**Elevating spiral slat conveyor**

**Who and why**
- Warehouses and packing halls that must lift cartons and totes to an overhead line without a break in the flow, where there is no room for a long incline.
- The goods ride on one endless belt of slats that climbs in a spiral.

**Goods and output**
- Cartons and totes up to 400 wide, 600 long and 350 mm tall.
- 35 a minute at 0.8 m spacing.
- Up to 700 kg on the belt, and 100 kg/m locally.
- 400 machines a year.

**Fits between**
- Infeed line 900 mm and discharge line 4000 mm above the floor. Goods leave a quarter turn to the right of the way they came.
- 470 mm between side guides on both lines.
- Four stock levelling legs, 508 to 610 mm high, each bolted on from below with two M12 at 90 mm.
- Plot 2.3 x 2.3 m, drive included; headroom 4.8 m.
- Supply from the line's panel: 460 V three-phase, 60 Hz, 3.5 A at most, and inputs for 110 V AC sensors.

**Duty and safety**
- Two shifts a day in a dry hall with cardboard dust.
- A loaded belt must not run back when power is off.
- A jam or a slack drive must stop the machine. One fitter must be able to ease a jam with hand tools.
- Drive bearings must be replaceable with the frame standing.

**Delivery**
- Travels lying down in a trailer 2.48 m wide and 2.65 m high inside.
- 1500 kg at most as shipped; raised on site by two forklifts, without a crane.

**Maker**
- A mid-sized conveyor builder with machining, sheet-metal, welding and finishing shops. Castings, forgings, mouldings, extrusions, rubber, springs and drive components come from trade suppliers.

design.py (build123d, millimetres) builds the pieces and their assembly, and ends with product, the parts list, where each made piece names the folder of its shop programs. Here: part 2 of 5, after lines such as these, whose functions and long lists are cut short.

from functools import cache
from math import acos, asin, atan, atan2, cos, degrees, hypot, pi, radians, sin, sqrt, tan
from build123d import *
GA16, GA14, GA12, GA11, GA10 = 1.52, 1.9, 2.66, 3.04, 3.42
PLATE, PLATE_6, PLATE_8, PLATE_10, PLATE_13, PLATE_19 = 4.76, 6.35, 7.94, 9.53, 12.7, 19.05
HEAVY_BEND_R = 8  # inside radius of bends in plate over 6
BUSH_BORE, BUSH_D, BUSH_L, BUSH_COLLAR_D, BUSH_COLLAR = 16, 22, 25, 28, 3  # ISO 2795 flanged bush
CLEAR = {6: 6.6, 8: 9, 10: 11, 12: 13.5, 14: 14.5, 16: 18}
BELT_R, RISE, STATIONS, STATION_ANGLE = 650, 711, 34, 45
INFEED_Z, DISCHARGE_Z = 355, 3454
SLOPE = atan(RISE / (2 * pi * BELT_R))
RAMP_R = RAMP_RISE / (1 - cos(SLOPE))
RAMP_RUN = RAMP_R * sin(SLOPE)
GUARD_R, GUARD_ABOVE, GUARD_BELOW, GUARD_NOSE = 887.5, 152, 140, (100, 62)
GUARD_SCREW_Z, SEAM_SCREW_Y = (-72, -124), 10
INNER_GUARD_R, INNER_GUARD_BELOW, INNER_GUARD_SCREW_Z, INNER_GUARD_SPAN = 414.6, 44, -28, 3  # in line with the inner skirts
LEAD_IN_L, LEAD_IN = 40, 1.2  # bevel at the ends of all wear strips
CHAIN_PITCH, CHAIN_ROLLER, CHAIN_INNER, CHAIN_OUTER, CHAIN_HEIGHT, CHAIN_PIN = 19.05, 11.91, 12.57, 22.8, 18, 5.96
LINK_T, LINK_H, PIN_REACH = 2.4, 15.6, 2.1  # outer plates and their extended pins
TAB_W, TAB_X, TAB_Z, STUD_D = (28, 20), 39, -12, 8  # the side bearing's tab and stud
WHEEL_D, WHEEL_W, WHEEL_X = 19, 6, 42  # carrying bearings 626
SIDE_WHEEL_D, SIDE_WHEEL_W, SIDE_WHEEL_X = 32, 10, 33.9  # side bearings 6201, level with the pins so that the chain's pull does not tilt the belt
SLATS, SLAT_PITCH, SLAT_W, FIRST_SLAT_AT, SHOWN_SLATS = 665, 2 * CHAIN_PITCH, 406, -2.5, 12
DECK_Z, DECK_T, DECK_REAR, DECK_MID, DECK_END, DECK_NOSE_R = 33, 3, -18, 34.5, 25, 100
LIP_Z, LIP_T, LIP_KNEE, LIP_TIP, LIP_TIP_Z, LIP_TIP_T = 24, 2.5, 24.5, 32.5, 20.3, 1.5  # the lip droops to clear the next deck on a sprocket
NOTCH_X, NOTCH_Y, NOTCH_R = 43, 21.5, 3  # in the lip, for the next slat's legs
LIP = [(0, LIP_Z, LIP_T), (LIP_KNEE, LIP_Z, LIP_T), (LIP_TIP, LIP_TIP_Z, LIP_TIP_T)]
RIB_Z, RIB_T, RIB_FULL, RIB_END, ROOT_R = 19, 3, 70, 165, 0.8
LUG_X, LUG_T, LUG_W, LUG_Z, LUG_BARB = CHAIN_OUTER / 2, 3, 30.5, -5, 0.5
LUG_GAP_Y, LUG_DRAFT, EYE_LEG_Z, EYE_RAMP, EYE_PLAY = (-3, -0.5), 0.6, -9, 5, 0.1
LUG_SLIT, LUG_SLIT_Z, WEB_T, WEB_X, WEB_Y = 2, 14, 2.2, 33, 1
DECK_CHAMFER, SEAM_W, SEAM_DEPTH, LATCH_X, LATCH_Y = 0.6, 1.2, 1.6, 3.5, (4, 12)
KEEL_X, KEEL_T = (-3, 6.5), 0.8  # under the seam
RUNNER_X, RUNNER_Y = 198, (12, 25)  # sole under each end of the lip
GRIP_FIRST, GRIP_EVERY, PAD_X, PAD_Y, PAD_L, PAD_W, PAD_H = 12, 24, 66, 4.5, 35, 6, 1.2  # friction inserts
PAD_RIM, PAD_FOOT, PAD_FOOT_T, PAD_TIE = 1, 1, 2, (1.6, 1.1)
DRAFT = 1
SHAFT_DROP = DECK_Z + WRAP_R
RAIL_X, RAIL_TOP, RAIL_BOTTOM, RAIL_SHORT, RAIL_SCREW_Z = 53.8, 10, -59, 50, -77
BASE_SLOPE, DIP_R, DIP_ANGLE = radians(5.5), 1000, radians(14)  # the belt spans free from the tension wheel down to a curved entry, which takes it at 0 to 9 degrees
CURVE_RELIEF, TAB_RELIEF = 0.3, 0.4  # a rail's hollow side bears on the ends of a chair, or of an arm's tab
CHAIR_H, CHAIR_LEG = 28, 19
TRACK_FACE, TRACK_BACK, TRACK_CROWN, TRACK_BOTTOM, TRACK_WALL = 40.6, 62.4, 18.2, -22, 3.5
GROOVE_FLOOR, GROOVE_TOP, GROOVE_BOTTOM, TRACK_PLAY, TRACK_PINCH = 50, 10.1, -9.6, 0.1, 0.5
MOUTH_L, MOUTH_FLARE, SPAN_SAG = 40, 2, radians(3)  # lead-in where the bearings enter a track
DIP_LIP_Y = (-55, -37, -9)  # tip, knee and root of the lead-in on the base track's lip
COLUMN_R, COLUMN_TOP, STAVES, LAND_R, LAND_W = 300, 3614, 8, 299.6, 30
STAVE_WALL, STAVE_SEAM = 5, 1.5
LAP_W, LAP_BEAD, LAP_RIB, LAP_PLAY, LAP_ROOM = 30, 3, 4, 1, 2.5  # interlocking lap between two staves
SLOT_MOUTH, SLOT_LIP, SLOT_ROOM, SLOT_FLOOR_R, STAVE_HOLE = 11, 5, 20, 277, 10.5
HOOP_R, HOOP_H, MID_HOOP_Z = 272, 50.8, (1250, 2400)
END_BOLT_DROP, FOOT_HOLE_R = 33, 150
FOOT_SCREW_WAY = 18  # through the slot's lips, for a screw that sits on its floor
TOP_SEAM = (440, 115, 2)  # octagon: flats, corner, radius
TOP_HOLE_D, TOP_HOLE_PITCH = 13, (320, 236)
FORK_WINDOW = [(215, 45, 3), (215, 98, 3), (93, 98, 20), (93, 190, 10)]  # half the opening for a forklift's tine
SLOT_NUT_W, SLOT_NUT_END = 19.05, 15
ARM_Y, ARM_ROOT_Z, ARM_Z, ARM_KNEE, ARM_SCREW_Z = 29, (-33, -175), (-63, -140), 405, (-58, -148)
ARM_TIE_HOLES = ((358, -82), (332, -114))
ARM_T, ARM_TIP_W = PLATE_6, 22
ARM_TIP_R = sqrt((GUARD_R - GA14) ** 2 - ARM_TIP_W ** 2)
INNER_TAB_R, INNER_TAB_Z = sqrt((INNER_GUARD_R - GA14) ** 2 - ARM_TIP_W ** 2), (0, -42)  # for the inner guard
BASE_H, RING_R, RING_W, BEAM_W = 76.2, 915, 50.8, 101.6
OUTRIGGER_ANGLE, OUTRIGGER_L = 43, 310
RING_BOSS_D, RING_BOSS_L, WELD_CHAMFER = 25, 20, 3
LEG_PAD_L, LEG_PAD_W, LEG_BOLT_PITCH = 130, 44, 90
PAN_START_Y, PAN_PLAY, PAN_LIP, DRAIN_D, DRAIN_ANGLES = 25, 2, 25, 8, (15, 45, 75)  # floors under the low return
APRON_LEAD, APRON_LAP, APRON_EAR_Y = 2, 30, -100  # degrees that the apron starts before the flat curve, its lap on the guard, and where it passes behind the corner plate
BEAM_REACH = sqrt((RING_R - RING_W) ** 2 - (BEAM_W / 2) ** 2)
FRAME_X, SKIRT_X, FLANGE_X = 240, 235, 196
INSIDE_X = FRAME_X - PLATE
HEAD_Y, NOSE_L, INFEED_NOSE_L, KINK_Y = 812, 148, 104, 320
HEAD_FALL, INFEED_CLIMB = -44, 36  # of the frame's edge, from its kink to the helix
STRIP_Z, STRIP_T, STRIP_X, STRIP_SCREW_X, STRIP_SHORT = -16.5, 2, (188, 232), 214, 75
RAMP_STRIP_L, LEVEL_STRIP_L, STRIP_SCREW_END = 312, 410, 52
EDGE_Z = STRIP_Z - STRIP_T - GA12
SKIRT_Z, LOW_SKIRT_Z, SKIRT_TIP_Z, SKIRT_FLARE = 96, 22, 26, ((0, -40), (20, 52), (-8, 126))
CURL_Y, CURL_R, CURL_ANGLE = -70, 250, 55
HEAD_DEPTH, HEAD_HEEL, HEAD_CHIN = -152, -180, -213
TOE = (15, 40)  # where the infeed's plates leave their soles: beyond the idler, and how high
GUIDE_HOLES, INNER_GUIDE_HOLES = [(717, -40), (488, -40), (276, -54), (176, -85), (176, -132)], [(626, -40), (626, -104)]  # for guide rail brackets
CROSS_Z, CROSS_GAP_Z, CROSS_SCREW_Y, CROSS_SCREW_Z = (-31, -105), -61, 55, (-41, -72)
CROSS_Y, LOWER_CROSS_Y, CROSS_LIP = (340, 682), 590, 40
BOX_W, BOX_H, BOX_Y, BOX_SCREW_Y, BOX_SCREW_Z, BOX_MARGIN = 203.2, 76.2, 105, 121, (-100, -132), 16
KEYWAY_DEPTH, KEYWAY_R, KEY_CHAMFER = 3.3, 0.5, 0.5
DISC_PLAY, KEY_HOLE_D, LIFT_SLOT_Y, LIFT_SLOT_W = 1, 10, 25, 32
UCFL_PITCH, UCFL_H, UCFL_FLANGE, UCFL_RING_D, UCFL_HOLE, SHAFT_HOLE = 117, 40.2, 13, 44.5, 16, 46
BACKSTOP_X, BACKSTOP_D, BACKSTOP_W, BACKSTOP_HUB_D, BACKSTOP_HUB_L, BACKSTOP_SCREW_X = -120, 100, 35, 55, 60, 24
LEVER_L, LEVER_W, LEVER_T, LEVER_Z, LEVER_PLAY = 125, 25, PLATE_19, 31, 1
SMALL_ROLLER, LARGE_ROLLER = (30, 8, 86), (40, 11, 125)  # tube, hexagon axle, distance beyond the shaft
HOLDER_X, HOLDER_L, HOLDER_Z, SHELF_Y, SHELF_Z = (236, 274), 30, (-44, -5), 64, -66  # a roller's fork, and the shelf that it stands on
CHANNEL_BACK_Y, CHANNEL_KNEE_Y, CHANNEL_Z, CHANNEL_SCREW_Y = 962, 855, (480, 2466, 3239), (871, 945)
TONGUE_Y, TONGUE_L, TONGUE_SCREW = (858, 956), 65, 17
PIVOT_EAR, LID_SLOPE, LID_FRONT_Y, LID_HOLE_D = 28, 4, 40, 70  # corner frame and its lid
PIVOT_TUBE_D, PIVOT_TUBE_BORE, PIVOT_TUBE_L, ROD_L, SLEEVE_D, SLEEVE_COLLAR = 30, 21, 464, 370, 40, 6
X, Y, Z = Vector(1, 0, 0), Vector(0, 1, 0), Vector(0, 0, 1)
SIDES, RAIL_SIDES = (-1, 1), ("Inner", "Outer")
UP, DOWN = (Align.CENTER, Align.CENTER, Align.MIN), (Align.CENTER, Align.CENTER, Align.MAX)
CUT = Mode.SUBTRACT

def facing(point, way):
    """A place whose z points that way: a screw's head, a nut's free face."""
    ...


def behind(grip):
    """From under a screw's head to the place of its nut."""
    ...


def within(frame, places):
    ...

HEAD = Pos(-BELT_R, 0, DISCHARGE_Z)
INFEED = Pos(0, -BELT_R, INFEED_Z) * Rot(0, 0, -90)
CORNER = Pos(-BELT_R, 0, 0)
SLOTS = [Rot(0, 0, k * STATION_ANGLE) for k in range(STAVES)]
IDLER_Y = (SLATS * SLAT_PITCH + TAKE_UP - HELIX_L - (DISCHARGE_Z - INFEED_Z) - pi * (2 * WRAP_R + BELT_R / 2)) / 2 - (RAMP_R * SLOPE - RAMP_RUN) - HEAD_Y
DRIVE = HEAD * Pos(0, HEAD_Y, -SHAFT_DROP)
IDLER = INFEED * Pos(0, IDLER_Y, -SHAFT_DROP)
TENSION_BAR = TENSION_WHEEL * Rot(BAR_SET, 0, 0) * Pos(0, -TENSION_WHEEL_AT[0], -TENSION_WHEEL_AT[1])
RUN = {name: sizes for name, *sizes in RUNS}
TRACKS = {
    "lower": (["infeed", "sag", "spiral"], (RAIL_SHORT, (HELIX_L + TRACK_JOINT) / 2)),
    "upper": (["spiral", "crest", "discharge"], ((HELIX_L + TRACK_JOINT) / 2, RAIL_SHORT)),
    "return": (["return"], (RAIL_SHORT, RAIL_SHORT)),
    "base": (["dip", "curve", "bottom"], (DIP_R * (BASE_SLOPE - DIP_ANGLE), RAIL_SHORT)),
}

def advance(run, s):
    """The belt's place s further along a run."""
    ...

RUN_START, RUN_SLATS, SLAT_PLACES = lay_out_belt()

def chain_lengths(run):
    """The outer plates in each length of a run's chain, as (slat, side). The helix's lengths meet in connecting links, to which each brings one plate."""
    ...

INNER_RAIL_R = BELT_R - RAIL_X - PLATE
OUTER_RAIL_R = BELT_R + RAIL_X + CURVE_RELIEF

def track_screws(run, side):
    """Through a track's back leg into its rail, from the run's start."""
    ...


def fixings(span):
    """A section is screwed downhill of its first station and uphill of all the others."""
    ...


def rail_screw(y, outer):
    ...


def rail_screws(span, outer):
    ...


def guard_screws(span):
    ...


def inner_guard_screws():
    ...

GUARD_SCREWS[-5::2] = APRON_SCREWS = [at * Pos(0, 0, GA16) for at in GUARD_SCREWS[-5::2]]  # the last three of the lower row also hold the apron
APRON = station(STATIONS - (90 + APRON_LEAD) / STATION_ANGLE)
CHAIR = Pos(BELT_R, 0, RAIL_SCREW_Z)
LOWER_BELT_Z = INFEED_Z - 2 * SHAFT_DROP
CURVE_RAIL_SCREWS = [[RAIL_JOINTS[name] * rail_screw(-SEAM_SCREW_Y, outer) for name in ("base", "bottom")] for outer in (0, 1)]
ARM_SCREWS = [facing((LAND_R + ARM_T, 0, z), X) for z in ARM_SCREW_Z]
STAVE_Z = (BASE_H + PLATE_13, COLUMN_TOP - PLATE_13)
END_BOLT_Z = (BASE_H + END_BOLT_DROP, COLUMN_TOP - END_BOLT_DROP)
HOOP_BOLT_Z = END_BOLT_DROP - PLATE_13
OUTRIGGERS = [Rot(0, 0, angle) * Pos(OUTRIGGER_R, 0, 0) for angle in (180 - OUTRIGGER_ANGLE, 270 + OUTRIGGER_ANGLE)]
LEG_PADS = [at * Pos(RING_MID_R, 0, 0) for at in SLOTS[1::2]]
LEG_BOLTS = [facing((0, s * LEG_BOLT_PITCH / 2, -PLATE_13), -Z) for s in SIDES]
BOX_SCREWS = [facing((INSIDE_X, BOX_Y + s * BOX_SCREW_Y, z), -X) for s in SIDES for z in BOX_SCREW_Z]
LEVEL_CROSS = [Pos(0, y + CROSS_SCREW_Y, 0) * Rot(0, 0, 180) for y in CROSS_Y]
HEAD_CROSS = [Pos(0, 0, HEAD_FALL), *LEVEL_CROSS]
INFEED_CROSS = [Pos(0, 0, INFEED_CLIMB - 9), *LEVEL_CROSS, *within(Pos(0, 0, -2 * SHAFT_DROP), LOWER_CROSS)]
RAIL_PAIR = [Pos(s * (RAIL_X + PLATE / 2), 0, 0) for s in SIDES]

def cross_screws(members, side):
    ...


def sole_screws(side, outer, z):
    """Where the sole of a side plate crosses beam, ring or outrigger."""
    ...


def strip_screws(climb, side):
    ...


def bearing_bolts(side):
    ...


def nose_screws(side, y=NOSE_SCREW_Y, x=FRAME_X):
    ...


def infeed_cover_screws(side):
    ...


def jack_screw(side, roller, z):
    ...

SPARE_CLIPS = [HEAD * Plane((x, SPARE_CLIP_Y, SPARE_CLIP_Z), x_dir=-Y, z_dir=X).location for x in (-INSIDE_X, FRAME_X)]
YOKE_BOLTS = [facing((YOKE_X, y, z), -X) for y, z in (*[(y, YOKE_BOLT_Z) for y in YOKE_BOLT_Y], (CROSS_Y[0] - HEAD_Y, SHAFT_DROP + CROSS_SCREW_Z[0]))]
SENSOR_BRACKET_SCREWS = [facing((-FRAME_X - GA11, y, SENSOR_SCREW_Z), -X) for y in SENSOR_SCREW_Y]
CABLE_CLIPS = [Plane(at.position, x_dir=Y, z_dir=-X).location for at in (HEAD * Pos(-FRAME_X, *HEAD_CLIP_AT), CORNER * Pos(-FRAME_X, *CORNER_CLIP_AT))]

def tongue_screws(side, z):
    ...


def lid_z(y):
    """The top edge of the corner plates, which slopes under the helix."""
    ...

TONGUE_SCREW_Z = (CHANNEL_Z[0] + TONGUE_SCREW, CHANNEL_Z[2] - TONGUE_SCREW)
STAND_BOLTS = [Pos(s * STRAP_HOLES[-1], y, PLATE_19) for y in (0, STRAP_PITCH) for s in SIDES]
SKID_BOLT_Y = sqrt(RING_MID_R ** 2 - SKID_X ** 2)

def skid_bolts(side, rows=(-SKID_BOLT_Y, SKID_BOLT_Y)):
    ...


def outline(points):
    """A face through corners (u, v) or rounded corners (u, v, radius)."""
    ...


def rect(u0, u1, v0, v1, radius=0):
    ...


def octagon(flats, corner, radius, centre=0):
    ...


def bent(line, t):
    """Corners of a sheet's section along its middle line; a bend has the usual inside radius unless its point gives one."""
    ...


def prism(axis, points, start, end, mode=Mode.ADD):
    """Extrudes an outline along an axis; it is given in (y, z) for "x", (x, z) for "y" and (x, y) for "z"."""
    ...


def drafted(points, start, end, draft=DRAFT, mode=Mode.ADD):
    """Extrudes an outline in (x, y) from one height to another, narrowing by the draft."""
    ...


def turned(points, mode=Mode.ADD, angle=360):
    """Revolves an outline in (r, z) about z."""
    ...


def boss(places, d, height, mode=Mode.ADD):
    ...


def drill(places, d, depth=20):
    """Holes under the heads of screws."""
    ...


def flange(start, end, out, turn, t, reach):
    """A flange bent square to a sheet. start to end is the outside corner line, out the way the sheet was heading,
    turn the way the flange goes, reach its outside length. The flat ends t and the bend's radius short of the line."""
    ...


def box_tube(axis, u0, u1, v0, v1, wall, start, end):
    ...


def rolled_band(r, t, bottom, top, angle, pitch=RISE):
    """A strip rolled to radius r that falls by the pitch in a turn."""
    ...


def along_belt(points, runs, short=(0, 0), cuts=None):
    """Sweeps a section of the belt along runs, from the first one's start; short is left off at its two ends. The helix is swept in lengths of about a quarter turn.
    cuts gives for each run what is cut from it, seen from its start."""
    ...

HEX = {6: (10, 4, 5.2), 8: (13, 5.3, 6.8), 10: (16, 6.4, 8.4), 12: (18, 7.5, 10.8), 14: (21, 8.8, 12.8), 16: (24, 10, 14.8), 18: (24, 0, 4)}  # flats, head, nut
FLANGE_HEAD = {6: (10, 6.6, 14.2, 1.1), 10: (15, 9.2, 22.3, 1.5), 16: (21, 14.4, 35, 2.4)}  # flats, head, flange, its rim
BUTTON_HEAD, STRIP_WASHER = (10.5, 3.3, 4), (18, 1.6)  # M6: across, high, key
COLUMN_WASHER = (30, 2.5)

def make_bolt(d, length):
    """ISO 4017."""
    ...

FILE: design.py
@cache
def make_nut(d, insert=0):
    """ISO 4032, or ISO 7040 with the height of its insert."""
    with BuildPart() as p:
        with BuildSketch():
            RegularPolygon(HEX[d][0] / 2, 6, major_radius=False)
        extrude(amount=HEX[d][2])
        Cylinder(0.44 * HEX[d][0], HEX[d][2] + insert, align=UP)
        Hole(d / 2)
    return p.part


def make_flange_bolt(d, length):
    """DIN 6921."""
    flats, head, across, rim = FLANGE_HEAD[d]
    with BuildPart() as p:
        with BuildSketch():
            RegularPolygon(flats / 2, 6, major_radius=False)
        extrude(amount=head)
        turned([(0, -length), (d / 2, -length), (d / 2, 0), (across / 2, 0), (across / 2, rim), (flats / 2 - 0.1, 2 * rim), (0, 2 * rim)])
    return p.part


def make_flange_nut():
    """ISO 7043 M10."""
    with BuildPart() as p:
        add(make_nut(10, 3))
        turned([(5, 0), (10.9, 0), (10.9, 1.5), (7.4, 3.1), (5, 3.1)])
    return p.part


def make_bush():
    """ISO 2795, from under its flange."""
    inside, outside, tip = BUSH_BORE / 2 + 0.03, BUSH_D / 2 + 0.02, BUSH_COLLAR - BUSH_L
    with BuildPart() as p:
        turned([(inside, tip), (outside - 0.4, tip), (outside, tip + 0.6), (outside, 0), (BUSH_COLLAR_D / 2, 0), (BUSH_COLLAR_D / 2, BUSH_COLLAR), (inside, BUSH_COLLAR)])
    return p.part


def make_socket_screw(d, length, head_d, head_h, key, button=False):
    """ISO 4762, ISO 7380, or ISO 4026 without a head."""
    with BuildPart() as p:
        Cylinder(d / 2, length, align=DOWN)
        if button:
            turned([(0, 0), (head_d / 2, 0), (head_d / 2, head_h, 0.85 * head_h), (0, head_h)])
        elif head_h:
            Cylinder(head_d / 2, head_h, align=UP)
        with BuildSketch(Plane.XY.offset(head_h)):
            RegularPolygon(key / 2, 6, major_radius=False)
        extrude(amount=-0.6 * key, mode=CUT)
    return p.part


def make_strip_screw():
    """ISO 7380 M6 x 14 with a captive washer, from under the washer."""
    with BuildPart() as p:
        boss([Pos()], *STRIP_WASHER)
        add(Pos(0, 0, STRIP_WASHER[1]) * make_socket_screw(6, 14, *BUTTON_HEAD, True))
    return p.part


def make_column_bolt():
    """ISO 10644 M10 x 45 with a large captive washer, from under the washer."""
    with BuildPart() as p:
        boss([Pos()], *COLUMN_WASHER)
        add(Pos(0, 0, COLUMN_WASHER[1]) * make_bolt(10, 45))
    return p.part


def make_ring(bore, outside, length):
    """Washers, spacers, sleeves, bearing rings and coil springs."""
    with BuildPart() as p:
        Cylinder(outside / 2, length, align=UP)
        Hole(bore / 2)
    return p.part


def make_key(w, h, length):
    """ISO 773 form A, along z, standing on x = 0."""
    with BuildPart() as p:
        prism("x", rect(-w / 2, w / 2, -length / 2, length / 2, w / 2), 0, h)
        chamfer(p.faces().filter_by(Axis.X).edges(), KEY_CHAMFER)
    return p.part


# ---------------------------------------------------------------- base and column

def make_base_ring():
    with BuildPart() as p:
        turned(rect(RING_R - RING_W, RING_R, 0, BASE_H, 2 * PLATE), angle=180)
        turned(rect(RING_R - RING_W + PLATE, RING_R - PLATE, PLATE, BASE_H - PLATE, PLATE), CUT)
        soles = [*within(CORNER, sole_screws(-1, True, BASE_H)[:1] + sole_screws(1, False, BASE_H)[:1]),
                 *within(Rot(0, 0, 180) * INFEED, sole_screws(1, True, BASE_H - INFEED_Z)[:1] + sole_screws(-1, False, BASE_H - INFEED_Z)[:1])]
        drill(soles, 8)
        drill([b for s in SIDES for b in skid_bolts(s, [SKID_BOLT_Y])], RING_BOSS_D)
        drill([pad * bolt for pad in LEG_PADS[:2] for bolt in LEG_BOLTS], CLEAR[16])  # room for the tips of the legs' bolts
    return p.part


def make_leg_pad():
    """Welded under the ring. A leg, which is shipped apart with its levelling screw and anchor plate, bolts to it from below with two M12."""
    with BuildPart() as p:
        prism("z", rect(-LEG_PAD_W / 2, LEG_PAD_W / 2, -LEG_PAD_L / 2, LEG_PAD_L / 2, 6), -PLATE_13, 0)
        drill(LEG_BOLTS, 12)
    return p.part


def make_ring_boss():
    """Let into the ring's underside, welded in its chamfer and dressed flush, it gives a skid bolt its full length of thread."""
    with BuildPart() as p:
        Cylinder(RING_BOSS_D / 2, RING_BOSS_L, align=UP)
        chamfer(p.edges().sort_by(Axis.Z)[0], WELD_CHAMFER)
        Hole(12 / 2)
    return p.part


def make_base_beam(start):
    with BuildPart() as p:
        box_tube("x", -BEAM_W / 2, BEAM_W / 2, 0, BASE_H, PLATE, start, BEAM_REACH)
        drill([CORNER * sole_screws(1, False, BASE_H)[1] if start < 0 else Rot(0, 0, 90) * INFEED * sole_screws(-1, False, BASE_H - INFEED_Z)[1]], 8)
    return p.part


def make_outrigger():
    with BuildPart() as p:
        box_tube("x", -RING_W / 2, RING_W / 2, 0, BASE_H, PLATE, 0, OUTRIGGER_L)
        drill([OUTRIGGERS[0].inverse() * CORNER * sole_screws(-1, True, BASE_H)[1]], 8)
    return p.part


def make_curve_pan():
    """Welded on ring and beams, it closes the underside of the flat curve."""
    with BuildPart() as p:
        turned(rect(COLUMN_R + PAN_PLAY, GUARD_R - PAN_PLAY, 0, GA16), angle=90)
        drill([Rot(0, 0, angle) * Pos(BELT_R, 0, GA16) for angle in DRAIN_ANGLES], DRAIN_D)
    return p.part


def make_apron():
    """It closes the side of the flat curve from the guard down to the ring, and slides off past the corner plate's ear and the tension bar's pivot."""
    here, (_, y, z), r = APRON.inverse(), TENSION_BAR.position, PIVOT_TUBE_D / 2 + PAN_PLAY
    chin, top, share = LOWER_BELT_Z - PAN_PLAY, lid_z(LID_FRONT_Y) + PAN_PLAY, APRON_EAR_Y / (y - PIVOT_EAR)
    ear = [(LID_FRONT_Y, top), (LID_FRONT_Y, 0), (-2 * PAN_PLAY, 0), (-2 * PAN_PLAY, chin),
           *[(APRON_EAR_Y, root + (z + s * PIVOT_EAR - root) * share) for s, root in zip(SIDES, (chin, top))], (0, top)]
    with BuildPart() as p:
        rolled_band(GUARD_R, GA16, -APRON.position.Z, APRON_LAP - GUARD_BELOW, 90 + APRON_LEAD)
        split(bisect_by=Plane(here * Pos(0, 0, BASE_H + 0.5)), keep=Keep.TOP)
        extrude(here * (Plane.YZ * outline(ear)), RING_R, dir=-Plane(here).x_dir, mode=CUT)
        turned(rect(BELT_R, RING_R, here.position.Z + z - r, here.position.Z + z + r), CUT, APRON_LEAD + degrees(asin((r - y) / GUARD_R)))
        drill(within(here, APRON_SCREWS), CLEAR[8])
    return p.part


def stave_section(closing):
    """An eighth of the column, with a T-slot in the middle. Every other stave has a tongue with a gutter under both edges; the closing staves between them
    are laid on from outside, each edge with its bead in the gutter and its land on the tongue. Bolted to four hoops, they lock each other."""
    inside, half, edge, lip = COLUMN_R - STAVE_WALL, pi / STAVES, -STAVE_SEAM / 2, LAND_R - SLOT_LIP
    land, room = sqrt(inside ** 2 - LAP_W ** 2), LAP_RIB + LAP_ROOM - edge
    bead = land - LAP_BEAD
    floor, back = bead - LAP_PLAY, bead - LAP_PLAY - LAP_RIB

    def arc(r, start, end):
        apex, corner = (start + end) / 2, r / cos((end - start) / 2)
        return [(r * cos(start), r * sin(start)), (corner * cos(apex), corner * sin(apex), r), (r * cos(end), r * sin(end))]

    if closing:
        lap = [(bead, edge, 1), (bead, edge - LAP_RIB, 1), (land, edge - LAP_RIB, 1)]
    else:
        lap = [(floor, edge, 1), (floor, room, 1), (land, room, 1), (land, LAP_W, 1), (land - LAP_RIB, LAP_W, 1), (land - LAP_RIB, room + 2 * LAP_RIB, 3), (back, room + LAP_RIB / 2, 3),
               (back, edge - STAVE_WALL, 3), (inside, edge - STAVE_WALL, 2)]
    side = [(SLOT_FLOOR_R, SLOT_ROOM / 2, 1), (lip, SLOT_ROOM / 2, 0.4), (lip, SLOT_MOUTH / 2, 0.4), (LAND_R, SLOT_MOUTH / 2, 0.4),
            *arc(COLUMN_R, acos(LAND_R / COLUMN_R), half - 2 * STAVE_SEAM / COLUMN_R),
            *[(r * cos(half) - s * sin(half), r * sin(half) + s * cos(half), radius) for r, s, radius in ((COLUMN_R, edge, 0.4), *lap)],
            *arc(inside, half - asin(LAP_W / inside), (LAND_W / 2 + 3) / inside), (inside - 4, LAND_W / 2, 3), (HOOP_R, LAND_W / 2, 3)]
    return side + [(x, -y, *radius) for x, y, *radius in side[::-1]]


def make_stave(closing=False):
    with BuildPart() as p:
        prism("z", stave_section(closing), 0, STAVE_Z[1] - STAVE_Z[0])
        drill([facing((SLOT_FLOOR_R, 0, z - STAVE_Z[0]), X) for z in END_BOLT_Z], STAVE_HOLE)
        boss([facing((SLOT_FLOOR_R + SLOT_LIP, 0, END_BOLT_Z[0] - STAVE_Z[0]), X)], FOOT_SCREW_WAY, COLUMN_R - SLOT_FLOOR_R, CUT)
        drill([facing((SLOT_FLOOR_R, 0, z - STAVE_Z[0]), X) for z in MID_HOOP_Z], CLEAR[6])
    return p.part


def make_hoop(thread):
    with BuildPart() as p:
        turned(rect(HOOP_R - PLATE_13, HOOP_R, 0, HOOP_H))
        drill([at * facing((HOOP_R, 0, HOOP_BOLT_Z), X) for at in SLOTS], thread)
    return p.part


def make_foot_plate():
    with BuildPart() as p:
        Cylinder(COLUMN_R, PLATE_13, align=UP)
        Hole(FOOT_HOLE_R)
    return p.part


def make_top_plate(engraved=True):
    with BuildPart() as p:
        Cylinder(COLUMN_R, PLATE_13, align=DOWN)
        prism("z", FORK_WINDOW + [(-x, y, r) for x, y, r in FORK_WINDOW[::-1]], -PLATE_13, 0, CUT)
        with Locations(*[at * Pos(COLUMN_R, 0, 0) for k, at in enumerate(SLOTS) if k not in (1, 3)]):  # no notch beside the stand's upper bolts
            Box(2 * SLOT_LIP, SLOT_ROOM, PLATE_13, align=DOWN, mode=CUT)
        if engraved:
            with BuildSketch():
                add(outline(octagon(*TOP_SEAM)))
                offset(amount=-0.4, mode=CUT)
            extrude(amount=0.3, both=True, mode=CUT)
        with GridLocations(*TOP_HOLE_PITCH, 2, 2):
            Hole(TOP_HOLE_D / 2)
        drill(STAND_BOLTS, 16, 40)
    return p.part


def make_slot_nut(rows):
    with BuildPart() as p:
        prism("z", rect(-PLATE_10, 0, -SLOT_NUT_W / 2, SLOT_NUT_W / 2), min(rows) - SLOT_NUT_END, max(rows) + SLOT_NUT_END)
        drill([facing((0, 0, z), X) for z in rows], 10)
    return p.part


# ---------------------------------------------------------------- helix

def make_arm():
    """It carries 600 N of belt and cartons at the local limit of 112 kg/m. Both rails are screwed to tabs that are bent out of its notch."""
    bend, back, seats = ARM_T + HEAVY_BEND_R, ARM_Y + ARM_T, (INNER_RAIL_R - TAB_RELIEF, OUTER_RAIL_R + PLATE)
    root, tip = LAND_R + bend, ARM_TIP_R - bend
    with BuildPart() as p:
        edges = [[(root, a), (root + 8, a), (ARM_KNEE, b, 40), (tip, b)] for a, b in zip(ARM_ROOT_Z, ARM_Z)]
        prism("y", edges[0] + edges[1][::-1], ARM_Y, back)
        flange((LAND_R, back, ARM_ROOT_Z[0]), (LAND_R, back, ARM_ROOT_Z[1]), -X, -Y, ARM_T, back + LAND_W / 2)
        flange((ARM_TIP_R, back, ARM_Z[0]), (ARM_TIP_R, back, ARM_Z[1]), X, -Y, ARM_T, back + ARM_TIP_W)
        post, (top, chin) = INNER_TAB_R - bend, INNER_TAB_Z  # an upstand with a tab for the inner guard
        prism("y", [(post, top), (post, ARM_Z[0] - 5), (post - 55, ARM_Z[0]), (post - 25, top)], ARM_Y, back)
        flange((INNER_TAB_R, back, top), (INNER_TAB_R, back, chin), X, -Y, ARM_T, back + ARM_TIP_W)
        prism("y", rect(seats[0] - bend, seats[1] + bend, RAIL_BOTTOM - DECK_Z - 10, 0, 5), 0, back, CUT)
        for s, x in zip(SIDES, seats):
            flange((x, back, RAIL_SCREW_Z + CHAIR_H / 2), (x, back, RAIL_SCREW_Z - CHAIR_H / 2), -s * X, -Y, ARM_T, 2 * back - bend)
        drill([rail_screw(s * SEAM_SCREW_Y, outer) * behind(PLATE) for s in SIDES for outer in (0, 1)], 8)
        drill(ARM_SCREWS, CLEAR[10])
        drill([facing((GUARD_R, s * SEAM_SCREW_Y, z), X) for s in SIDES for z in GUARD_SCREW_Z], 8)
        drill([facing((INNER_GUARD_R, s * SEAM_SCREW_Y, INNER_GUARD_SCREW_Z), X) for s in SIDES], 8)
        drill([facing((x, back, z), Y) for x, z in ARM_TIE_HOLES], CLEAR[8], ARM_T)
    return p.part


def make_chair():
    with BuildPart() as p:
        x, y = RAIL_X - PLATE / 2, ARM_Y - PLATE / 2
        prism("z", bent([(-x, -CHAIR_LEG), (-x, y), (x, y), (x, -CHAIR_LEG)], PLATE), -CHAIR_H / 2, CHAIR_H / 2)
        drill([CHAIR.inverse() * rail_screw(s * SEAM_SCREW_Y, outer) for s in SIDES for outer in (0, 1)], 8)
    return p.part


def make_helix_rail(span, outer):
    with BuildPart() as p:
        rolled_band(OUTER_RAIL_R if outer else INNER_RAIL_R, PLATE, RAIL_BOTTOM / cos(SLOPE) - DECK_Z, RAIL_TOP / cos(SLOPE) - DECK_Z, span * STATION_ANGLE)
        drill(rail_screws(span, outer), CLEAR[8])
    return p.part


def make_guard(span, nose=None):
    """nose: the end, 0 or -1, that is cut down to the height of the skirt."""
    with BuildPart() as p:
        rolled_band(GUARD_R - GA14, GA14, -GUARD_BELOW, GUARD_ABOVE, span * STATION_ANGLE)
        drill(guard_screws(span), CLEAR[8])
        if nose is not None:
            at, y = fixings(span)[nose]
            long, deep = GUARD_NOSE[0] * y / SEAM_SCREW_Y, GUARD_NOSE[1]
            corner = outline([(-long, GUARD_ABOVE - 2 * deep), (2 * long, GUARD_ABOVE + deep), (-long, GUARD_ABOVE + deep)])
            extrude(at * Pos(GUARD_R - 50, 0, 0) * (Plane.YZ * corner), 60, dir=Plane(at).x_dir, mode=CUT)
    return p.part


def make_inner_guard():
    """It keeps cartons out of the gap between the slats and the column."""
    with BuildPart() as p:
        rolled_band(INNER_GUARD_R - GA14, GA14, -INNER_GUARD_BELOW, SKIRT_Z, INNER_GUARD_SPAN * STATION_ANGLE)
        drill(inner_guard_screws(), CLEAR[8])
    return p.part


def track_section(side):
    """Two legs that pinch the rail's edge, a groove between two tapered lips for the chain's bearings, and a crown just under the slats' ribs."""
    near, far = RAIL_X - TRACK_PLAY, RAIL_X + PLATE + CURVE_RELIEF + TRACK_PLAY
    clip = [(GROOVE_FLOOR, TRACK_BOTTOM), (near + TRACK_PINCH, TRACK_BOTTOM), (near, RAIL_TOP), (far, RAIL_TOP), (far - TRACK_PINCH, TRACK_BOTTOM), (TRACK_BACK, TRACK_BOTTOM)]
    crown = [(TRACK_BACK, TRACK_CROWN), (near, TRACK_CROWN), (TRACK_FACE, GROOVE_TOP + TRACK_WALL)]
    groove = [(TRACK_FACE, GROOVE_TOP), (GROOVE_FLOOR, GROOVE_TOP), (GROOVE_FLOOR, GROOVE_BOTTOM), (TRACK_FACE, GROOVE_BOTTOM), (TRACK_FACE, GROOVE_BOTTOM - TRACK_WALL)]
    return [(side * x, z) for x, z in clip + crown + groove]


def make_track(name, side):
    """An extruded wear profile, cut from the coil and clipped on to the rails' edge; where the belt enters, it is pared to a mouth. The carrying bearings run in its groove,
    the side bearings on the groove's floor, which the rail backs, and its crown catches a slat under a one-sided load."""
    runs, short = TRACKS[name]

    def flared(profile):
        """Opens the groove to a profile in (y, z), and its floor toward the start."""
        first, last = min(profile)[0], max(profile)[0]
        with BuildPart() as cut:
            prism("x", profile, 0, side * TRACK_BACK)
            prism("z", [(0, first), (side * (GROOVE_FLOOR + MOUTH_FLARE), first), (side * (GROOVE_FLOOR + 0.1), last), (0, last)], RAIL_BOTTOM, DECK_Z, Mode.INTERSECT)
        return cut.part

    with BuildPart() as screw_hole:
        Cylinder(CLEAR[6] / 2, 2 * TRACK_WALL + PLATE)
    with BuildPart() as ramp:
        prism("x", [(-1, TRACK_CROWN - MOUTH_FLARE), (MOUTH_L, TRACK_CROWN + 0.1), (-1, DECK_Z)], 0, side * TRACK_BACK)
    cuts = {run: [at * screw_hole.part for at in track_screws(run, side)] for run in runs}
    if name == "base":  # its upper lip starts late, out of the path of a level, sagging belt
        reach, fall, (nose, knee, heel) = DIP_R * tan(DIP_ANGLE), DIP_R * (1 - cos(DIP_ANGLE)), DIP_LIP_Y
        lip = flared([(-reach, MOUTH_FLARE - fall), (knee, 0), (heel, GROOVE_TOP - 0.2), (nose, GROOVE_TOP - nose * tan(SPAN_SAG)), (nose, DECK_Z), (-reach, DECK_Z)])
        cuts["dip"].append(advance("dip", RUN["dip"][1]) * lip)
    elif name != "upper":
        mouth = flared([(-1, GROOVE_BOTTOM - MOUTH_FLARE), (MOUTH_L, GROOVE_BOTTOM), (MOUTH_L, GROOVE_TOP), (-1, GROOVE_TOP + MOUTH_FLARE)])
        cuts[runs[0]] += [advance(runs[0], short[0]) * cut for cut in (mouth, ramp.part)]
    with BuildPart() as p:
        along_belt(track_section(side), runs, short, cuts)
    return p.part


# ---------------------------------------------------------------- belt

def deck_edge(x):
    """The deck's front edge, x from its middle."""
    return DECK_REAR + DECK_MID + (DECK_END - DECK_MID) * abs(x) / (SLAT_W / 2)


def snap_seats():
    """In (y, z), for two pins of the ANSI 60 chain: a closed eye that holds the slat down under a one-sided load,
    and for the pin that carries the bearings an open seat with a barbed finger."""
    r = CHAIN_PIN / 2 + 0.02
    with BuildSketch(Plane.YZ, mode=Mode.PRIVATE) as seats:
        with Locations((-CHAIN_PITCH / 2, 0)):
            Circle(CHAIN_PIN / 2 + EYE_PLAY)
        with Locations((CHAIN_PITCH / 2, 0)):
            Circle(r)
            Polygon((-r, 0), (-r, LUG_Z / 2), (-r - LUG_BARB, LUG_Z), (r + LUG_BARB, LUG_Z), (r - LUG_BARB, LUG_Z / 2), (r - LUG_BARB, 0), align=None)
            RectangleRounded(LUG_SLIT, LUG_SLIT_Z, 0.8, align=(Align.CENTER, Align.MIN))
    return seats.sketch


def pad_outline(side, grow=0):
    """Of one pad of a friction insert."""
    long, wide = PAD_L / 2 + grow, PAD_W / 2 + grow
    return rect(side * PAD_X - long, side * PAD_X + long, PAD_Y - wide, PAD_Y + wide, wide - 0.5)


def seam_outline():
    (near, far), corners = LATCH_Y, []
    for s in SIDES:
        x = s * SEAM_W / 2
        corners += [(x, DECK_REAR - 1), (x, near - x), (LATCH_X + x, near - x), (LATCH_X + x, far + x), (x, far + x), (x, LIP_TIP)][::s]
    return corners

def make_slat(grip=False):
    """A deck with a straight back and a front that sweeps back to both ends, a rib under that, a straight-edged lip that runs under the next deck, and four legs
    that snap over the chain's pins. On the tangents a runner under each end finds the wear strips. grip: with two slots for a friction insert."""
    end, under = SLAT_W / 2, DECK_Z - DECK_T
    foot = end + (LIP_Z - RIB_Z) * tan(radians(DRAFT))

    def front(back=0, reach=end):
        return [(reach, deck_edge(reach) - back), (0, deck_edge(0) - back, DECK_NOSE_R - back), (-reach, deck_edge(reach) - back)]

    def level(z):
        return p.edges().filter_by(Plane.XY).filter_by_position(Axis.Z, z - 0.01, z + 0.01)

    with BuildPart() as lips:
        half = [(end + 1, deck_edge(end) - 1), (end + 1, LIP_TIP), (NOTCH_X, LIP_TIP), (NOTCH_X, NOTCH_Y, NOTCH_R)]
        prism("z", [(0, deck_edge(0) - 1), *half, *[(-x, *rest) for x, *rest in half[::-1]]], RIB_Z, DECK_Z)
        prism("x", [(y, z) for y, z, _ in LIP] + [(y, z + t) for y, z, t in LIP[::-1]], -SLAT_W, SLAT_W, Mode.INTERSECT)
        drafted(rect(-foot, foot, 0, SLAT_W), RIB_Z, DECK_Z, mode=Mode.INTERSECT)
        heel, toe = deck_edge(end) - 0.5, LIP_TIP - 0.5
        toe_z = LIP_Z + (LIP_TIP_Z - LIP_Z) * (toe - LIP_KNEE) / (LIP_TIP - LIP_KNEE)
        for s in SIDES:
            with BuildPart():
                prism("x", [(heel, LIP_Z + 1), (RUNNER_Y[0], RIB_Z, 1.5), (RUNNER_Y[1], RIB_Z, 15), (toe, toe_z + 0.1), (LIP_KNEE, LIP_Z + 1)], 0, s * end)
                drafted(rect(*sorted((s * RUNNER_X, s * (RUNNER_X + WEB_T))), 0, LIP_TIP), LIP_Z + 2, RIB_Z - 1, mode=Mode.INTERSECT)
    with BuildPart() as p:
        drafted(front() + [(-end, DECK_REAR), (end, DECK_REAR)], LIP_Z, DECK_Z)
        chamfer(p.faces().sort_by(Axis.Z)[-1].edges(), DECK_CHAMFER)
        drafted(front(RIB_T, end + 5) + [(-end - 5, -DECK_MID), (end + 5, -DECK_MID)], LIP_Z, under, mode=CUT)
        drafted(front(0, RIB_END + 1) + front(RIB_T, RIB_END + 1)[::-1], LIP_Z, RIB_Z)
        drafted(rect(-WEB_X, WEB_X, WEB_Y, WEB_Y + WEB_T), under, RIB_Z)
        for s in SIDES:
            prism("y", [(s * RIB_FULL, RIB_Z), (s * RIB_END, LIP_Z), (s * end, LIP_Z), (s * end, RIB_Z)], 0, LIP_KNEE, CUT)
            prism("y", [(s * (LUG_X + LUG_T + 2), RIB_Z), (s * WEB_X, under - 1), (s * WEB_X, RIB_Z)], 0, WEB_Y + 2 * WEB_T, CUT)
            for span, tip in (((-LUG_W / 2, LUG_GAP_Y[0]), EYE_LEG_Z), ((LUG_GAP_Y[1], LUG_W / 2), LUG_Z)):
                drafted(rect(*sorted((s * LUG_X, s * (LUG_X + LUG_T))), *span), under, tip, LUG_DRAFT)
            prism("y", [(s * LUG_X, EYE_LEG_Z + EYE_RAMP), (s * (LUG_X + PIN_REACH), EYE_LEG_Z), (s * LUG_X, EYE_LEG_Z)], -LUG_W, sum(LUG_GAP_Y) / 2, CUT)
        fillet([edge for edge in level(under) if (at := edge.center()).Y > DECK_REAR + 1 and abs(at.X) < RIB_END], ROOT_R)
        extrude(snap_seats(), WEB_X, both=True, mode=CUT)
        add(lips.part)
        fillet([edge for edge in level(LIP_Z + LIP_T) if abs((at := edge.center()).Y - deck_edge(at.X)) < 0.2], ROOT_R)
        drafted(rect(*KEEL_X, DECK_REAR + 1, deck_edge(0) - RIB_T / 2), under, under - KEEL_T)
        drafted(seam_outline(), DECK_Z, DECK_Z - SEAM_DEPTH, mode=CUT)
        drafted(rect(-SEAM_W / 2, SEAM_W / 2, deck_edge(0) - 1, LIP_TIP), DECK_Z, LIP_Z, mode=CUT)
        for s in SIDES * grip:
            drafted(pad_outline(s, -PAD_RIM), DECK_Z, under, mode=CUT)
    return p.part


def make_friction_insert():
    """Two rubber pads that button through a slat from below and stand proud of its deck; a tie between the slat's legs keeps them a pair."""
    under, (tie_w, tie_t), middle = DECK_Z - DECK_T, PAD_TIE, sum(LUG_GAP_Y) / 2
    sole, long = under - PAD_FOOT_T, PAD_L / 2 + PAD_FOOT
    with BuildPart() as p:
        prism("z", rect(-PAD_X, PAD_X, middle - tie_w / 2, middle + tie_w / 2), sole, sole + tie_t)
        for s in SIDES:
            prism("z", rect(s * PAD_X - long, s * PAD_X + long, middle - tie_w / 2, PAD_Y + PAD_W / 2 + PAD_FOOT), sole, under)
            prism("z", pad_outline(s, -PAD_RIM), under, DECK_Z)
            prism("z", pad_outline(s), DECK_Z, DECK_Z + PAD_H)
        fillet(p.faces().group_by(Axis.Z)[-1].edges(), 0.8)
    return p.part


def make_chain():
    """The closed loop of inner links, as the band that their plates and rollers sweep."""
    half = [(CHAIN_INNER / 2, -CHAIN_ROLLER / 2), (CHAIN_INNER / 2, -CHAIN_HEIGHT / 2), (CHAIN_OUTER / 2 - LINK_T, -CHAIN_HEIGHT / 2)]
    half += [(x, -z) for x, z in half[::-1]]
    with BuildPart() as p:
        along_belt(half + [(-x, -z) for x, z in half], list(RUN))
    return p.part


@cache
def outer_plate(carrying, side):
    """One side of an outer link, on extended pins. Every other link has two carrying bearings, the rest one side bearing on the stud of a bent tab."""
    root, r, pin = CHAIN_OUTER / 2, LINK_H / 2, CHAIN_PITCH / 2
    with BuildPart() as p:
        prism("x", rect(-pin - r, pin + r, -r, r, r), side * (root - LINK_T), side * root)
        boss([facing((side * root, y * pin, 0), side * X) for y in SIDES], CHAIN_PIN, PIN_REACH)
        if carrying:
            boss([facing((side * root, pin, 0), side * X)], CHAIN_PIN, WHEEL_X - root)
            boss([facing((side * WHEEL_X, pin, 0), side * X)], WHEEL_D, WHEEL_W)
        elif side > 0:
            prism("x", rect(-TAB_W[0] / 2, TAB_W[0] / 2, TAB_Z, 0), root - LINK_T, root)
            prism("z", [(x, s * w / 2) for s in SIDES for x, w in list(zip((root, TAB_X), TAB_W))[::s]], TAB_Z, TAB_Z + LINK_T)
            boss([Pos(SIDE_WHEEL_X, 0, TAB_Z)], STUD_D, -TAB_Z)
            boss([Pos(SIDE_WHEEL_X, 0, -SIDE_WHEEL_W / 2)], SIDE_WHEEL_D, SIDE_WHEEL_W)
    return p.part.solid()


def make_chain_bearings(run, length=0):
    """The chain's outer links and bearings that travel with the slats of one run, or of one length of it."""
    return Part([outer_plate(k % 2 == 0, side).moved(RUN_START[run].inverse() * SLAT_PLACES[k]) for k, side in chain_lengths(run)[length]])


# ---------------------------------------------------------------- tangents

def ramp_z(climb, y, below=0):
    """Height of the frame's sloping edge at y, or of a line so far below it."""
    return EDGE_Z + climb * (1 - y / KINK_Y) - below * hypot(1, climb / KINK_Y)


def edge_lines(climb, shaft_y):
    """The sloping and the level line on which a side plate's flange meets its skirt's: start, end, and the way up."""
    way = Vector(0, KINK_Y, -climb).normalized()
    kink = Vector(0, KINK_Y, EDGE_Z)
    return [(kink - way * (RAMP_STRIP_L + 4), kink - way * 3, X.cross(way)), (kink + Y * 3, Vector(0, shaft_y - STRIP_SHORT, EDGE_Z), Z)]


def edge_corners(climb, shaft_y, rise):
    return [((point + up * rise).Y, (point + up * rise).Z) for *ends, up in edge_lines(climb, shaft_y) for point in ends]


def side_plate(side, climb, shaft_y, members, rollers, underside):
    """What the four side plates share: flanges for the skirt, a shelf for the rollers' forks, the bearing's holes."""
    out, shelf = X * (side * FRAME_X), (shaft_y + SHELF_Y, underside[0][0])
    relief = shaft_y - STRIP_SHORT + PLATE
    nose = [(relief, EDGE_Z - 2 * PLATE), (relief, EDGE_Z), (shelf[0] - PLATE, EDGE_Z), (shelf[0] - PLATE, SHELF_Z - 2 * PLATE), (shelf[1], SHELF_Z - 2 * PLATE)]
    prism("x", edge_corners(climb, shaft_y, -2 * PLATE) + nose + underside, side * INSIDE_X, side * FRAME_X)
    for start, end, up in edge_lines(climb, shaft_y):
        flange(start + out, end + out, up, -side * X, PLATE, FRAME_X - FLANGE_X)
    flange((side * INSIDE_X, shelf[0], SHELF_Z), (side * INSIDE_X, shelf[1], SHELF_Z), Z, side * X, PLATE, HOLDER_X[1] - INSIDE_X)
    shaft = Pos(0, shaft_y, -SHAFT_DROP)
    drill([shaft * facing(out, side * X)], SHAFT_HOLE)
    drill(within(shaft, bearing_bolts(side)), CLEAR[14])  # UCFL 206
    drill([shaft * jack_screw(side, roller, SHELF_Z) for roller in rollers], CLEAR[8])
    drill(cross_screws(members, side), CLEAR[8])
    drill(strip_screws(climb, side), 6)


def make_head_plate(side):
    tongue = CHANNEL_Z[2] - DISCHARGE_Z - TONGUE_L
    underside = [(HEAD_Y + NOSE_L, HEAD_CHIN), (TONGUE_Y[1], HEAD_CHIN), (TONGUE_Y[1], tongue, 8), (TONGUE_Y[0], tongue, 8), (TONGUE_Y[0], HEAD_CHIN),
                 (HEAD_Y, HEAD_CHIN, 10), (HEAD_Y - 100, HEAD_DEPTH, 20), (KINK_Y / 2, HEAD_DEPTH, 20), (KINK_Y / 8, HEAD_HEEL, 10)]
    back = BOX_Y - BOX_SCREW_Y - BOX_MARGIN if side > 0 else 2
    underside += [(back, HEAD_HEEL), (back, ramp_z(HEAD_FALL, min(back, 0), 2 * PLATE))]
    with BuildPart() as p:
        side_plate(side, HEAD_FALL, HEAD_Y, HEAD_CROSS, (SMALL_ROLLER, LARGE_ROLLER), underside)
        drill(within(HEAD.inverse() * DRIVE, nose_screws(side)), CLEAR[8])
        drill(tongue_screws(side, TONGUE_SCREW_Z[1] - DISCHARGE_Z), 8)
        drill([facing((side * FRAME_X, y, z), side * X) for y, z in GUIDE_HOLES + INNER_GUIDE_HOLES * (side > 0)], CLEAR[10])
        if side > 0:
            drill(BOX_SCREWS, CLEAR[10])
            drill(within(HEAD.inverse(), SPARE_CLIPS[1:]), 6)
        else:
            drill(within(HEAD.inverse() * DRIVE, YOKE_BOLTS[:2] + SENSOR_BRACKET_SCREWS), 8, 90)
            drill(within(HEAD.inverse(), SPARE_CLIPS[:1] + CABLE_CLIPS[:1]), 6)
            half = LIFT_SLOT_W / 2  # the drive shaft lifts out forward and upward, with all that is on it
            way_out = [(0, -half), (LIFT_SLOT_Y + half, -half, half), (LIFT_SLOT_Y + half, SHAFT_DROP), (LIFT_SLOT_Y - half, SHAFT_DROP), (LIFT_SLOT_Y - half, half), (0, half)]
            prism("x", [(HEAD_Y + y, z - SHAFT_DROP, *r) for y, z, *r in way_out], -INSIDE_X, -FRAME_X, CUT)
    return p.part


def make_infeed_plate(side):
    sole, toe = BASE_H - INFEED_Z, IDLER_Y + TOE[0]
    underside = [(IDLER_Y + INFEED_NOSE_L, HEAD_CHIN), (toe, sole + TOE[1]), (toe, sole + 2 * PLATE), (2, sole + 2 * PLATE), (2, ramp_z(INFEED_CLIMB, 2, 2 * PLATE + 1))]
    with BuildPart() as p:
        side_plate(side, INFEED_CLIMB, IDLER_Y, INFEED_CROSS, [SMALL_ROLLER], underside)
        drill(within(INFEED.inverse() * IDLER, infeed_cover_screws(side)), 8)
        flange((side * FRAME_X, 2, sole), (side * FRAME_X, toe, sole), -Z, -side * X, PLATE, FRAME_X - FLANGE_X)
        drill(sole_screws(side, side > 0, sole), CLEAR[8])
    return p.part


def skirt_flanges(side, climb, shaft_y):
    """A skirt's feet, which lie between the side plate's flanges and the wear strips."""
    out = X * (side * (SKIRT_X + GA12))
    for first, last, up in edge_lines(climb, shaft_y):
        flange(first + out, last + out, -up, -side * X, GA12, SKIRT_X + GA12 - FLANGE_X)
    drill(strip_screws(climb, side), CLEAR[6])


def skirt_tongue(shaft_y):
    """The lower edge of a skirt where it runs on beside the end disc."""
    root = shaft_y - STRIP_SHORT + 3
    return [(root, EDGE_Z + 2 * GA12), (root, EDGE_Z + 0.5), (shaft_y + SHELF_Y - PLATE, EDGE_Z + 0.5)]


def make_head_skirt(side):
    """A side guide with a kicked tip; the inner one curls toward the column to gather the cartons."""
    curl = side > 0
    x, start, heel = SKIRT_X + GA12 / 2, CURL_Y if curl else 2, SKIRT_TIP_Z - 20
    low, high = ramp_z(HEAD_FALL, start, -2 * GA12), SKIRT_Z + HEAD_FALL * (1 - start / KINK_Y)
    line = [Vector(side * x, start)] + [Vector(side * (x + out), HEAD_Y + y) for out, y in SKIRT_FLARE]
    beyond, relief, slit, tongue = line[-1].Y + 5, HEAD_Y - STRIP_SHORT, line[1].Y - 3, skirt_tongue(HEAD_Y)
    with BuildPart() as rolled:
        if curl:
            rolled_band(CURL_R, GA12, low, high, CURL_ANGLE, -2 * pi * (CURL_R + GA12 / 2) * HEAD_FALL / KINK_Y)
    with BuildPart() as p:
        prism("z", bent([(v.X, v.Y) for v in line], GA12), -2 * SKIRT_Z, 2 * SKIRT_Z)
        prism("x", edge_corners(HEAD_FALL, HEAD_Y, 2 * GA12) + [(slit, heel), (beyond, heel), (beyond, SKIRT_Z), (KINK_Y, SKIRT_Z), (start, high), (start, low)], 0, side * BELT_R, Mode.INTERSECT)
        flare, kick = (Plane(end, x_dir=end - before, z_dir=(end - before).cross(Z)) for before, end in (line[1:3], line[2:]))
        extrude(flare * outline([(3 - (line[2] - line[1]).length, heel), (-3, SKIRT_TIP_Z), (NOSE_L, SKIRT_TIP_Z), (NOSE_L, heel)]), 60, both=True, mode=CUT)
        extrude(kick * outline([(-11, SKIRT_Z + 1), (1, SKIRT_Z - 11), (1, SKIRT_Z + 1)]), GA12, both=True, mode=CUT)
        prism("x", [(relief, EDGE_Z + 2 * GA12), *tongue, (tongue[-1][0], heel - 3, 4), (slit, heel - 3), (slit, heel), (relief, heel)], side * SKIRT_X, side * (SKIRT_X + GA12))
        if curl:
            add(Pos(SKIRT_X + GA12 + CURL_R, CURL_Y, 0) * Rot(0, 0, 180) * rolled.part)
        skirt_flanges(side, HEAD_FALL, HEAD_Y)
    return p.part


def make_infeed_skirt(side):
    """A low, straight side guide that climbs to the guard's nose over the ramp."""
    tongue = skirt_tongue(IDLER_Y)
    top = [(tongue[-1][0], 0, 4), (IDLER_Y, LOW_SKIRT_Z, 20), (KINK_Y, LOW_SKIRT_Z, 20), (2, SKIRT_Z + INFEED_CLIMB), (2, ramp_z(INFEED_CLIMB, 2, -2 * GA12))]
    with BuildPart() as p:
        prism("x", edge_corners(INFEED_CLIMB, IDLER_Y, 2 * GA12) + tongue + top, side * SKIRT_X, side * (SKIRT_X + GA12))
        skirt_flanges(side, INFEED_CLIMB, IDLER_Y)
    return p.part


def make_wear_strip(length):
    with BuildPart() as p:
        prism("z", rect(STRIP_X[0] - STRIP_SCREW_X, STRIP_X[1] - STRIP_SCREW_X, -length / 2, length / 2), -STRIP_T, 0)
        for s in SIDES:
            prism("x", [(s * (length / 2 - LEAD_IN_L), 0), (s * length / 2, 0), (s * length / 2, -LEAD_IN)], -STRIP_SCREW_X, STRIP_SCREW_X, CUT)
        drill([Pos(0, s * (length / 2 - STRIP_SCREW_END), 0) for s in SIDES], CLEAR[6])
    return p.part


def make_cross_member():
    """The rails push it toward the shaft with the chain's pull; its folded lip carries that to the side plates."""
    (top, bottom), back, end = CROSS_Z, ARM_Y + PLATE, INSIDE_X - 2 * PLATE
    half, sill = LEVER_T / 2 + LEVER_PLAY, LEVER_Z - LEVER_W / 2 - SHAFT_DROP
    with BuildPart() as p:
        prism("y", rect(-end, end, top, bottom + 2 * PLATE), ARM_Y, back)
        flange((PLATE - end, ARM_Y, bottom), (end - PLATE, ARM_Y, bottom), -Z, Y, PLATE, CROSS_LIP)
        prism("y", rect(-TRACK_BACK - 3, TRACK_BACK + 3, CROSS_GAP_Z, 0, 5), ARM_Y, back, CUT)
        prism("y", rect(-BACKSTOP_X - half, -BACKSTOP_X + half, sill, sill + LEVER_W + LEVER_PLAY, LEVER_PLAY), ARM_Y, back, CUT)  # window for the backstop's lever, used in the member next to the drive shaft
        for s in SIDES:
            flange((s * INSIDE_X, ARM_Y, top), (s * INSIDE_X, ARM_Y, bottom + 2 * PLATE), s * X, Y, PLATE, CROSS_SCREW_Y - ARM_Y + 13)
            prism("y", rect(s * (RAIL_X - 0.1), s * (RAIL_X + PLATE + 0.1), RAIL_BOTTOM - DECK_Z, 0), ARM_Y, back, CUT)
            drill(cross_screws([Pos()], s), 8)
    return p.part


def track_holes(run, rail):
    """Tapped for a track's screws, in a flat rail at that place."""
    drill(within(rail.inverse() * RUN_START[run], track_screws(run, 1)), 6)


def make_tangent_rail(shaft_y, first, sign):
    """A rail from the helix to a shaft, with a foot on the first cross member; sign is -1 over the crest and 1 through the sag."""
    end, foot, seat = shaft_y - RAIL_SHORT, ARM_Y + ARM_T, RAIL_BOTTOM - DECK_Z + first.position.Z

    def edge(z, start):
        r = RAMP_R - sign * z
        return [(y, z - DECK_Z + sign * (r - sqrt(r ** 2 - (RAMP_RUN - y) ** 2))) for y in (start, RAMP_RUN / 2, RAMP_RUN)]

    top, bottom = edge(RAIL_TOP, 0), edge(RAIL_BOTTOM, foot)
    with BuildPart() as p:
        with BuildSketch(Plane.YZ):
            with BuildLine():
                ThreePointArc(*top)
                Polyline(top[2], (end, top[2][1]), (end, bottom[2][1]), bottom[2])
                ThreePointArc(*bottom[::-1])
                Polyline(bottom[0], (foot, seat), (0, seat), top[0])
            make_face()
            with Locations((LEVEL_CROSS[0].position.Y - ARM_Y - PLATE / 2, bottom[2][1])):  # seat on the second cross member
                Rectangle(2 * PLATE, PLATE, align=(Align.CENTER, Align.MIN))
                Rectangle(2 * PLATE, PLATE, align=(Align.CENTER, Align.MAX), mode=CUT)
        extrude(amount=PLATE / 2, both=True)
        if sign > 0:
            track_holes("infeed", INFEED * RAIL_PAIR[0])
        else:
            track_holes("discharge", HEAD * RAIL_PAIR[1])
    return p.part


def make_straight_rail(run, start, end):
    with BuildPart() as p:
        prism("x", rect(start, RUN[run][1] - end, RAIL_BOTTOM, RAIL_TOP), -PLATE / 2, PLATE / 2)
        track_holes(run, RUN_START[run] * RAIL_PAIR[1])
    return p.part


def make_base_rail():
    """It curves up to meet the belt that comes from the tension wheel; from the start of the flat curve."""

    def at(z, share):
        return -(DIP_R + z) * sin(share * DIP_ANGLE), (DIP_R + z) * cos(share * DIP_ANGLE) - DIP_R

    top, bottom = [at(RAIL_TOP, share) for share in (0, 0.5, 1)], [at(RAIL_BOTTOM, share) for share in (1, 0.5, 0.25)]
    with BuildPart() as p:
        with BuildSketch(Plane.YZ):
            with BuildLine():
                ThreePointArc(*top)
                Line(top[2], bottom[0])
                ThreePointArc(*bottom)
                Polyline(bottom[2], (-ARM_Y - ARM_T, RAIL_BOTTOM), (0, RAIL_BOTTOM), top[0])
            make_face()
        extrude(amount=PLATE / 2, both=True)
        track_holes("dip", RUN_START["curve"] * RAIL_PAIR[1])
    return p.part


def make_curve_rail(outer):
    r, pins = OUTER_RAIL_R if outer else INNER_RAIL_R, LOWER_BELT_Z + DECK_Z
    with BuildPart() as p:
        turned(rect(r, r + PLATE, pins - RAIL_TOP, pins - RAIL_BOTTOM), angle=90)
        drill(within(Rot(0, 0, 180), CURVE_RAIL_SCREWS[outer]), CLEAR[8])
    return p.part


def make_guard_tie():
    with BuildPart() as p:
        half = (GUARD_SCREW_Z[0] - GUARD_SCREW_Z[1]) / 2
        prism("x", rect(-CHAIR_LEG, ARM_Y - 2, -half - 12, half + 12, 4), -PLATE_8, 0)
        drill([facing((0, -SEAM_SCREW_Y, s * half), X) for s in SIDES], 8)
    return p.part
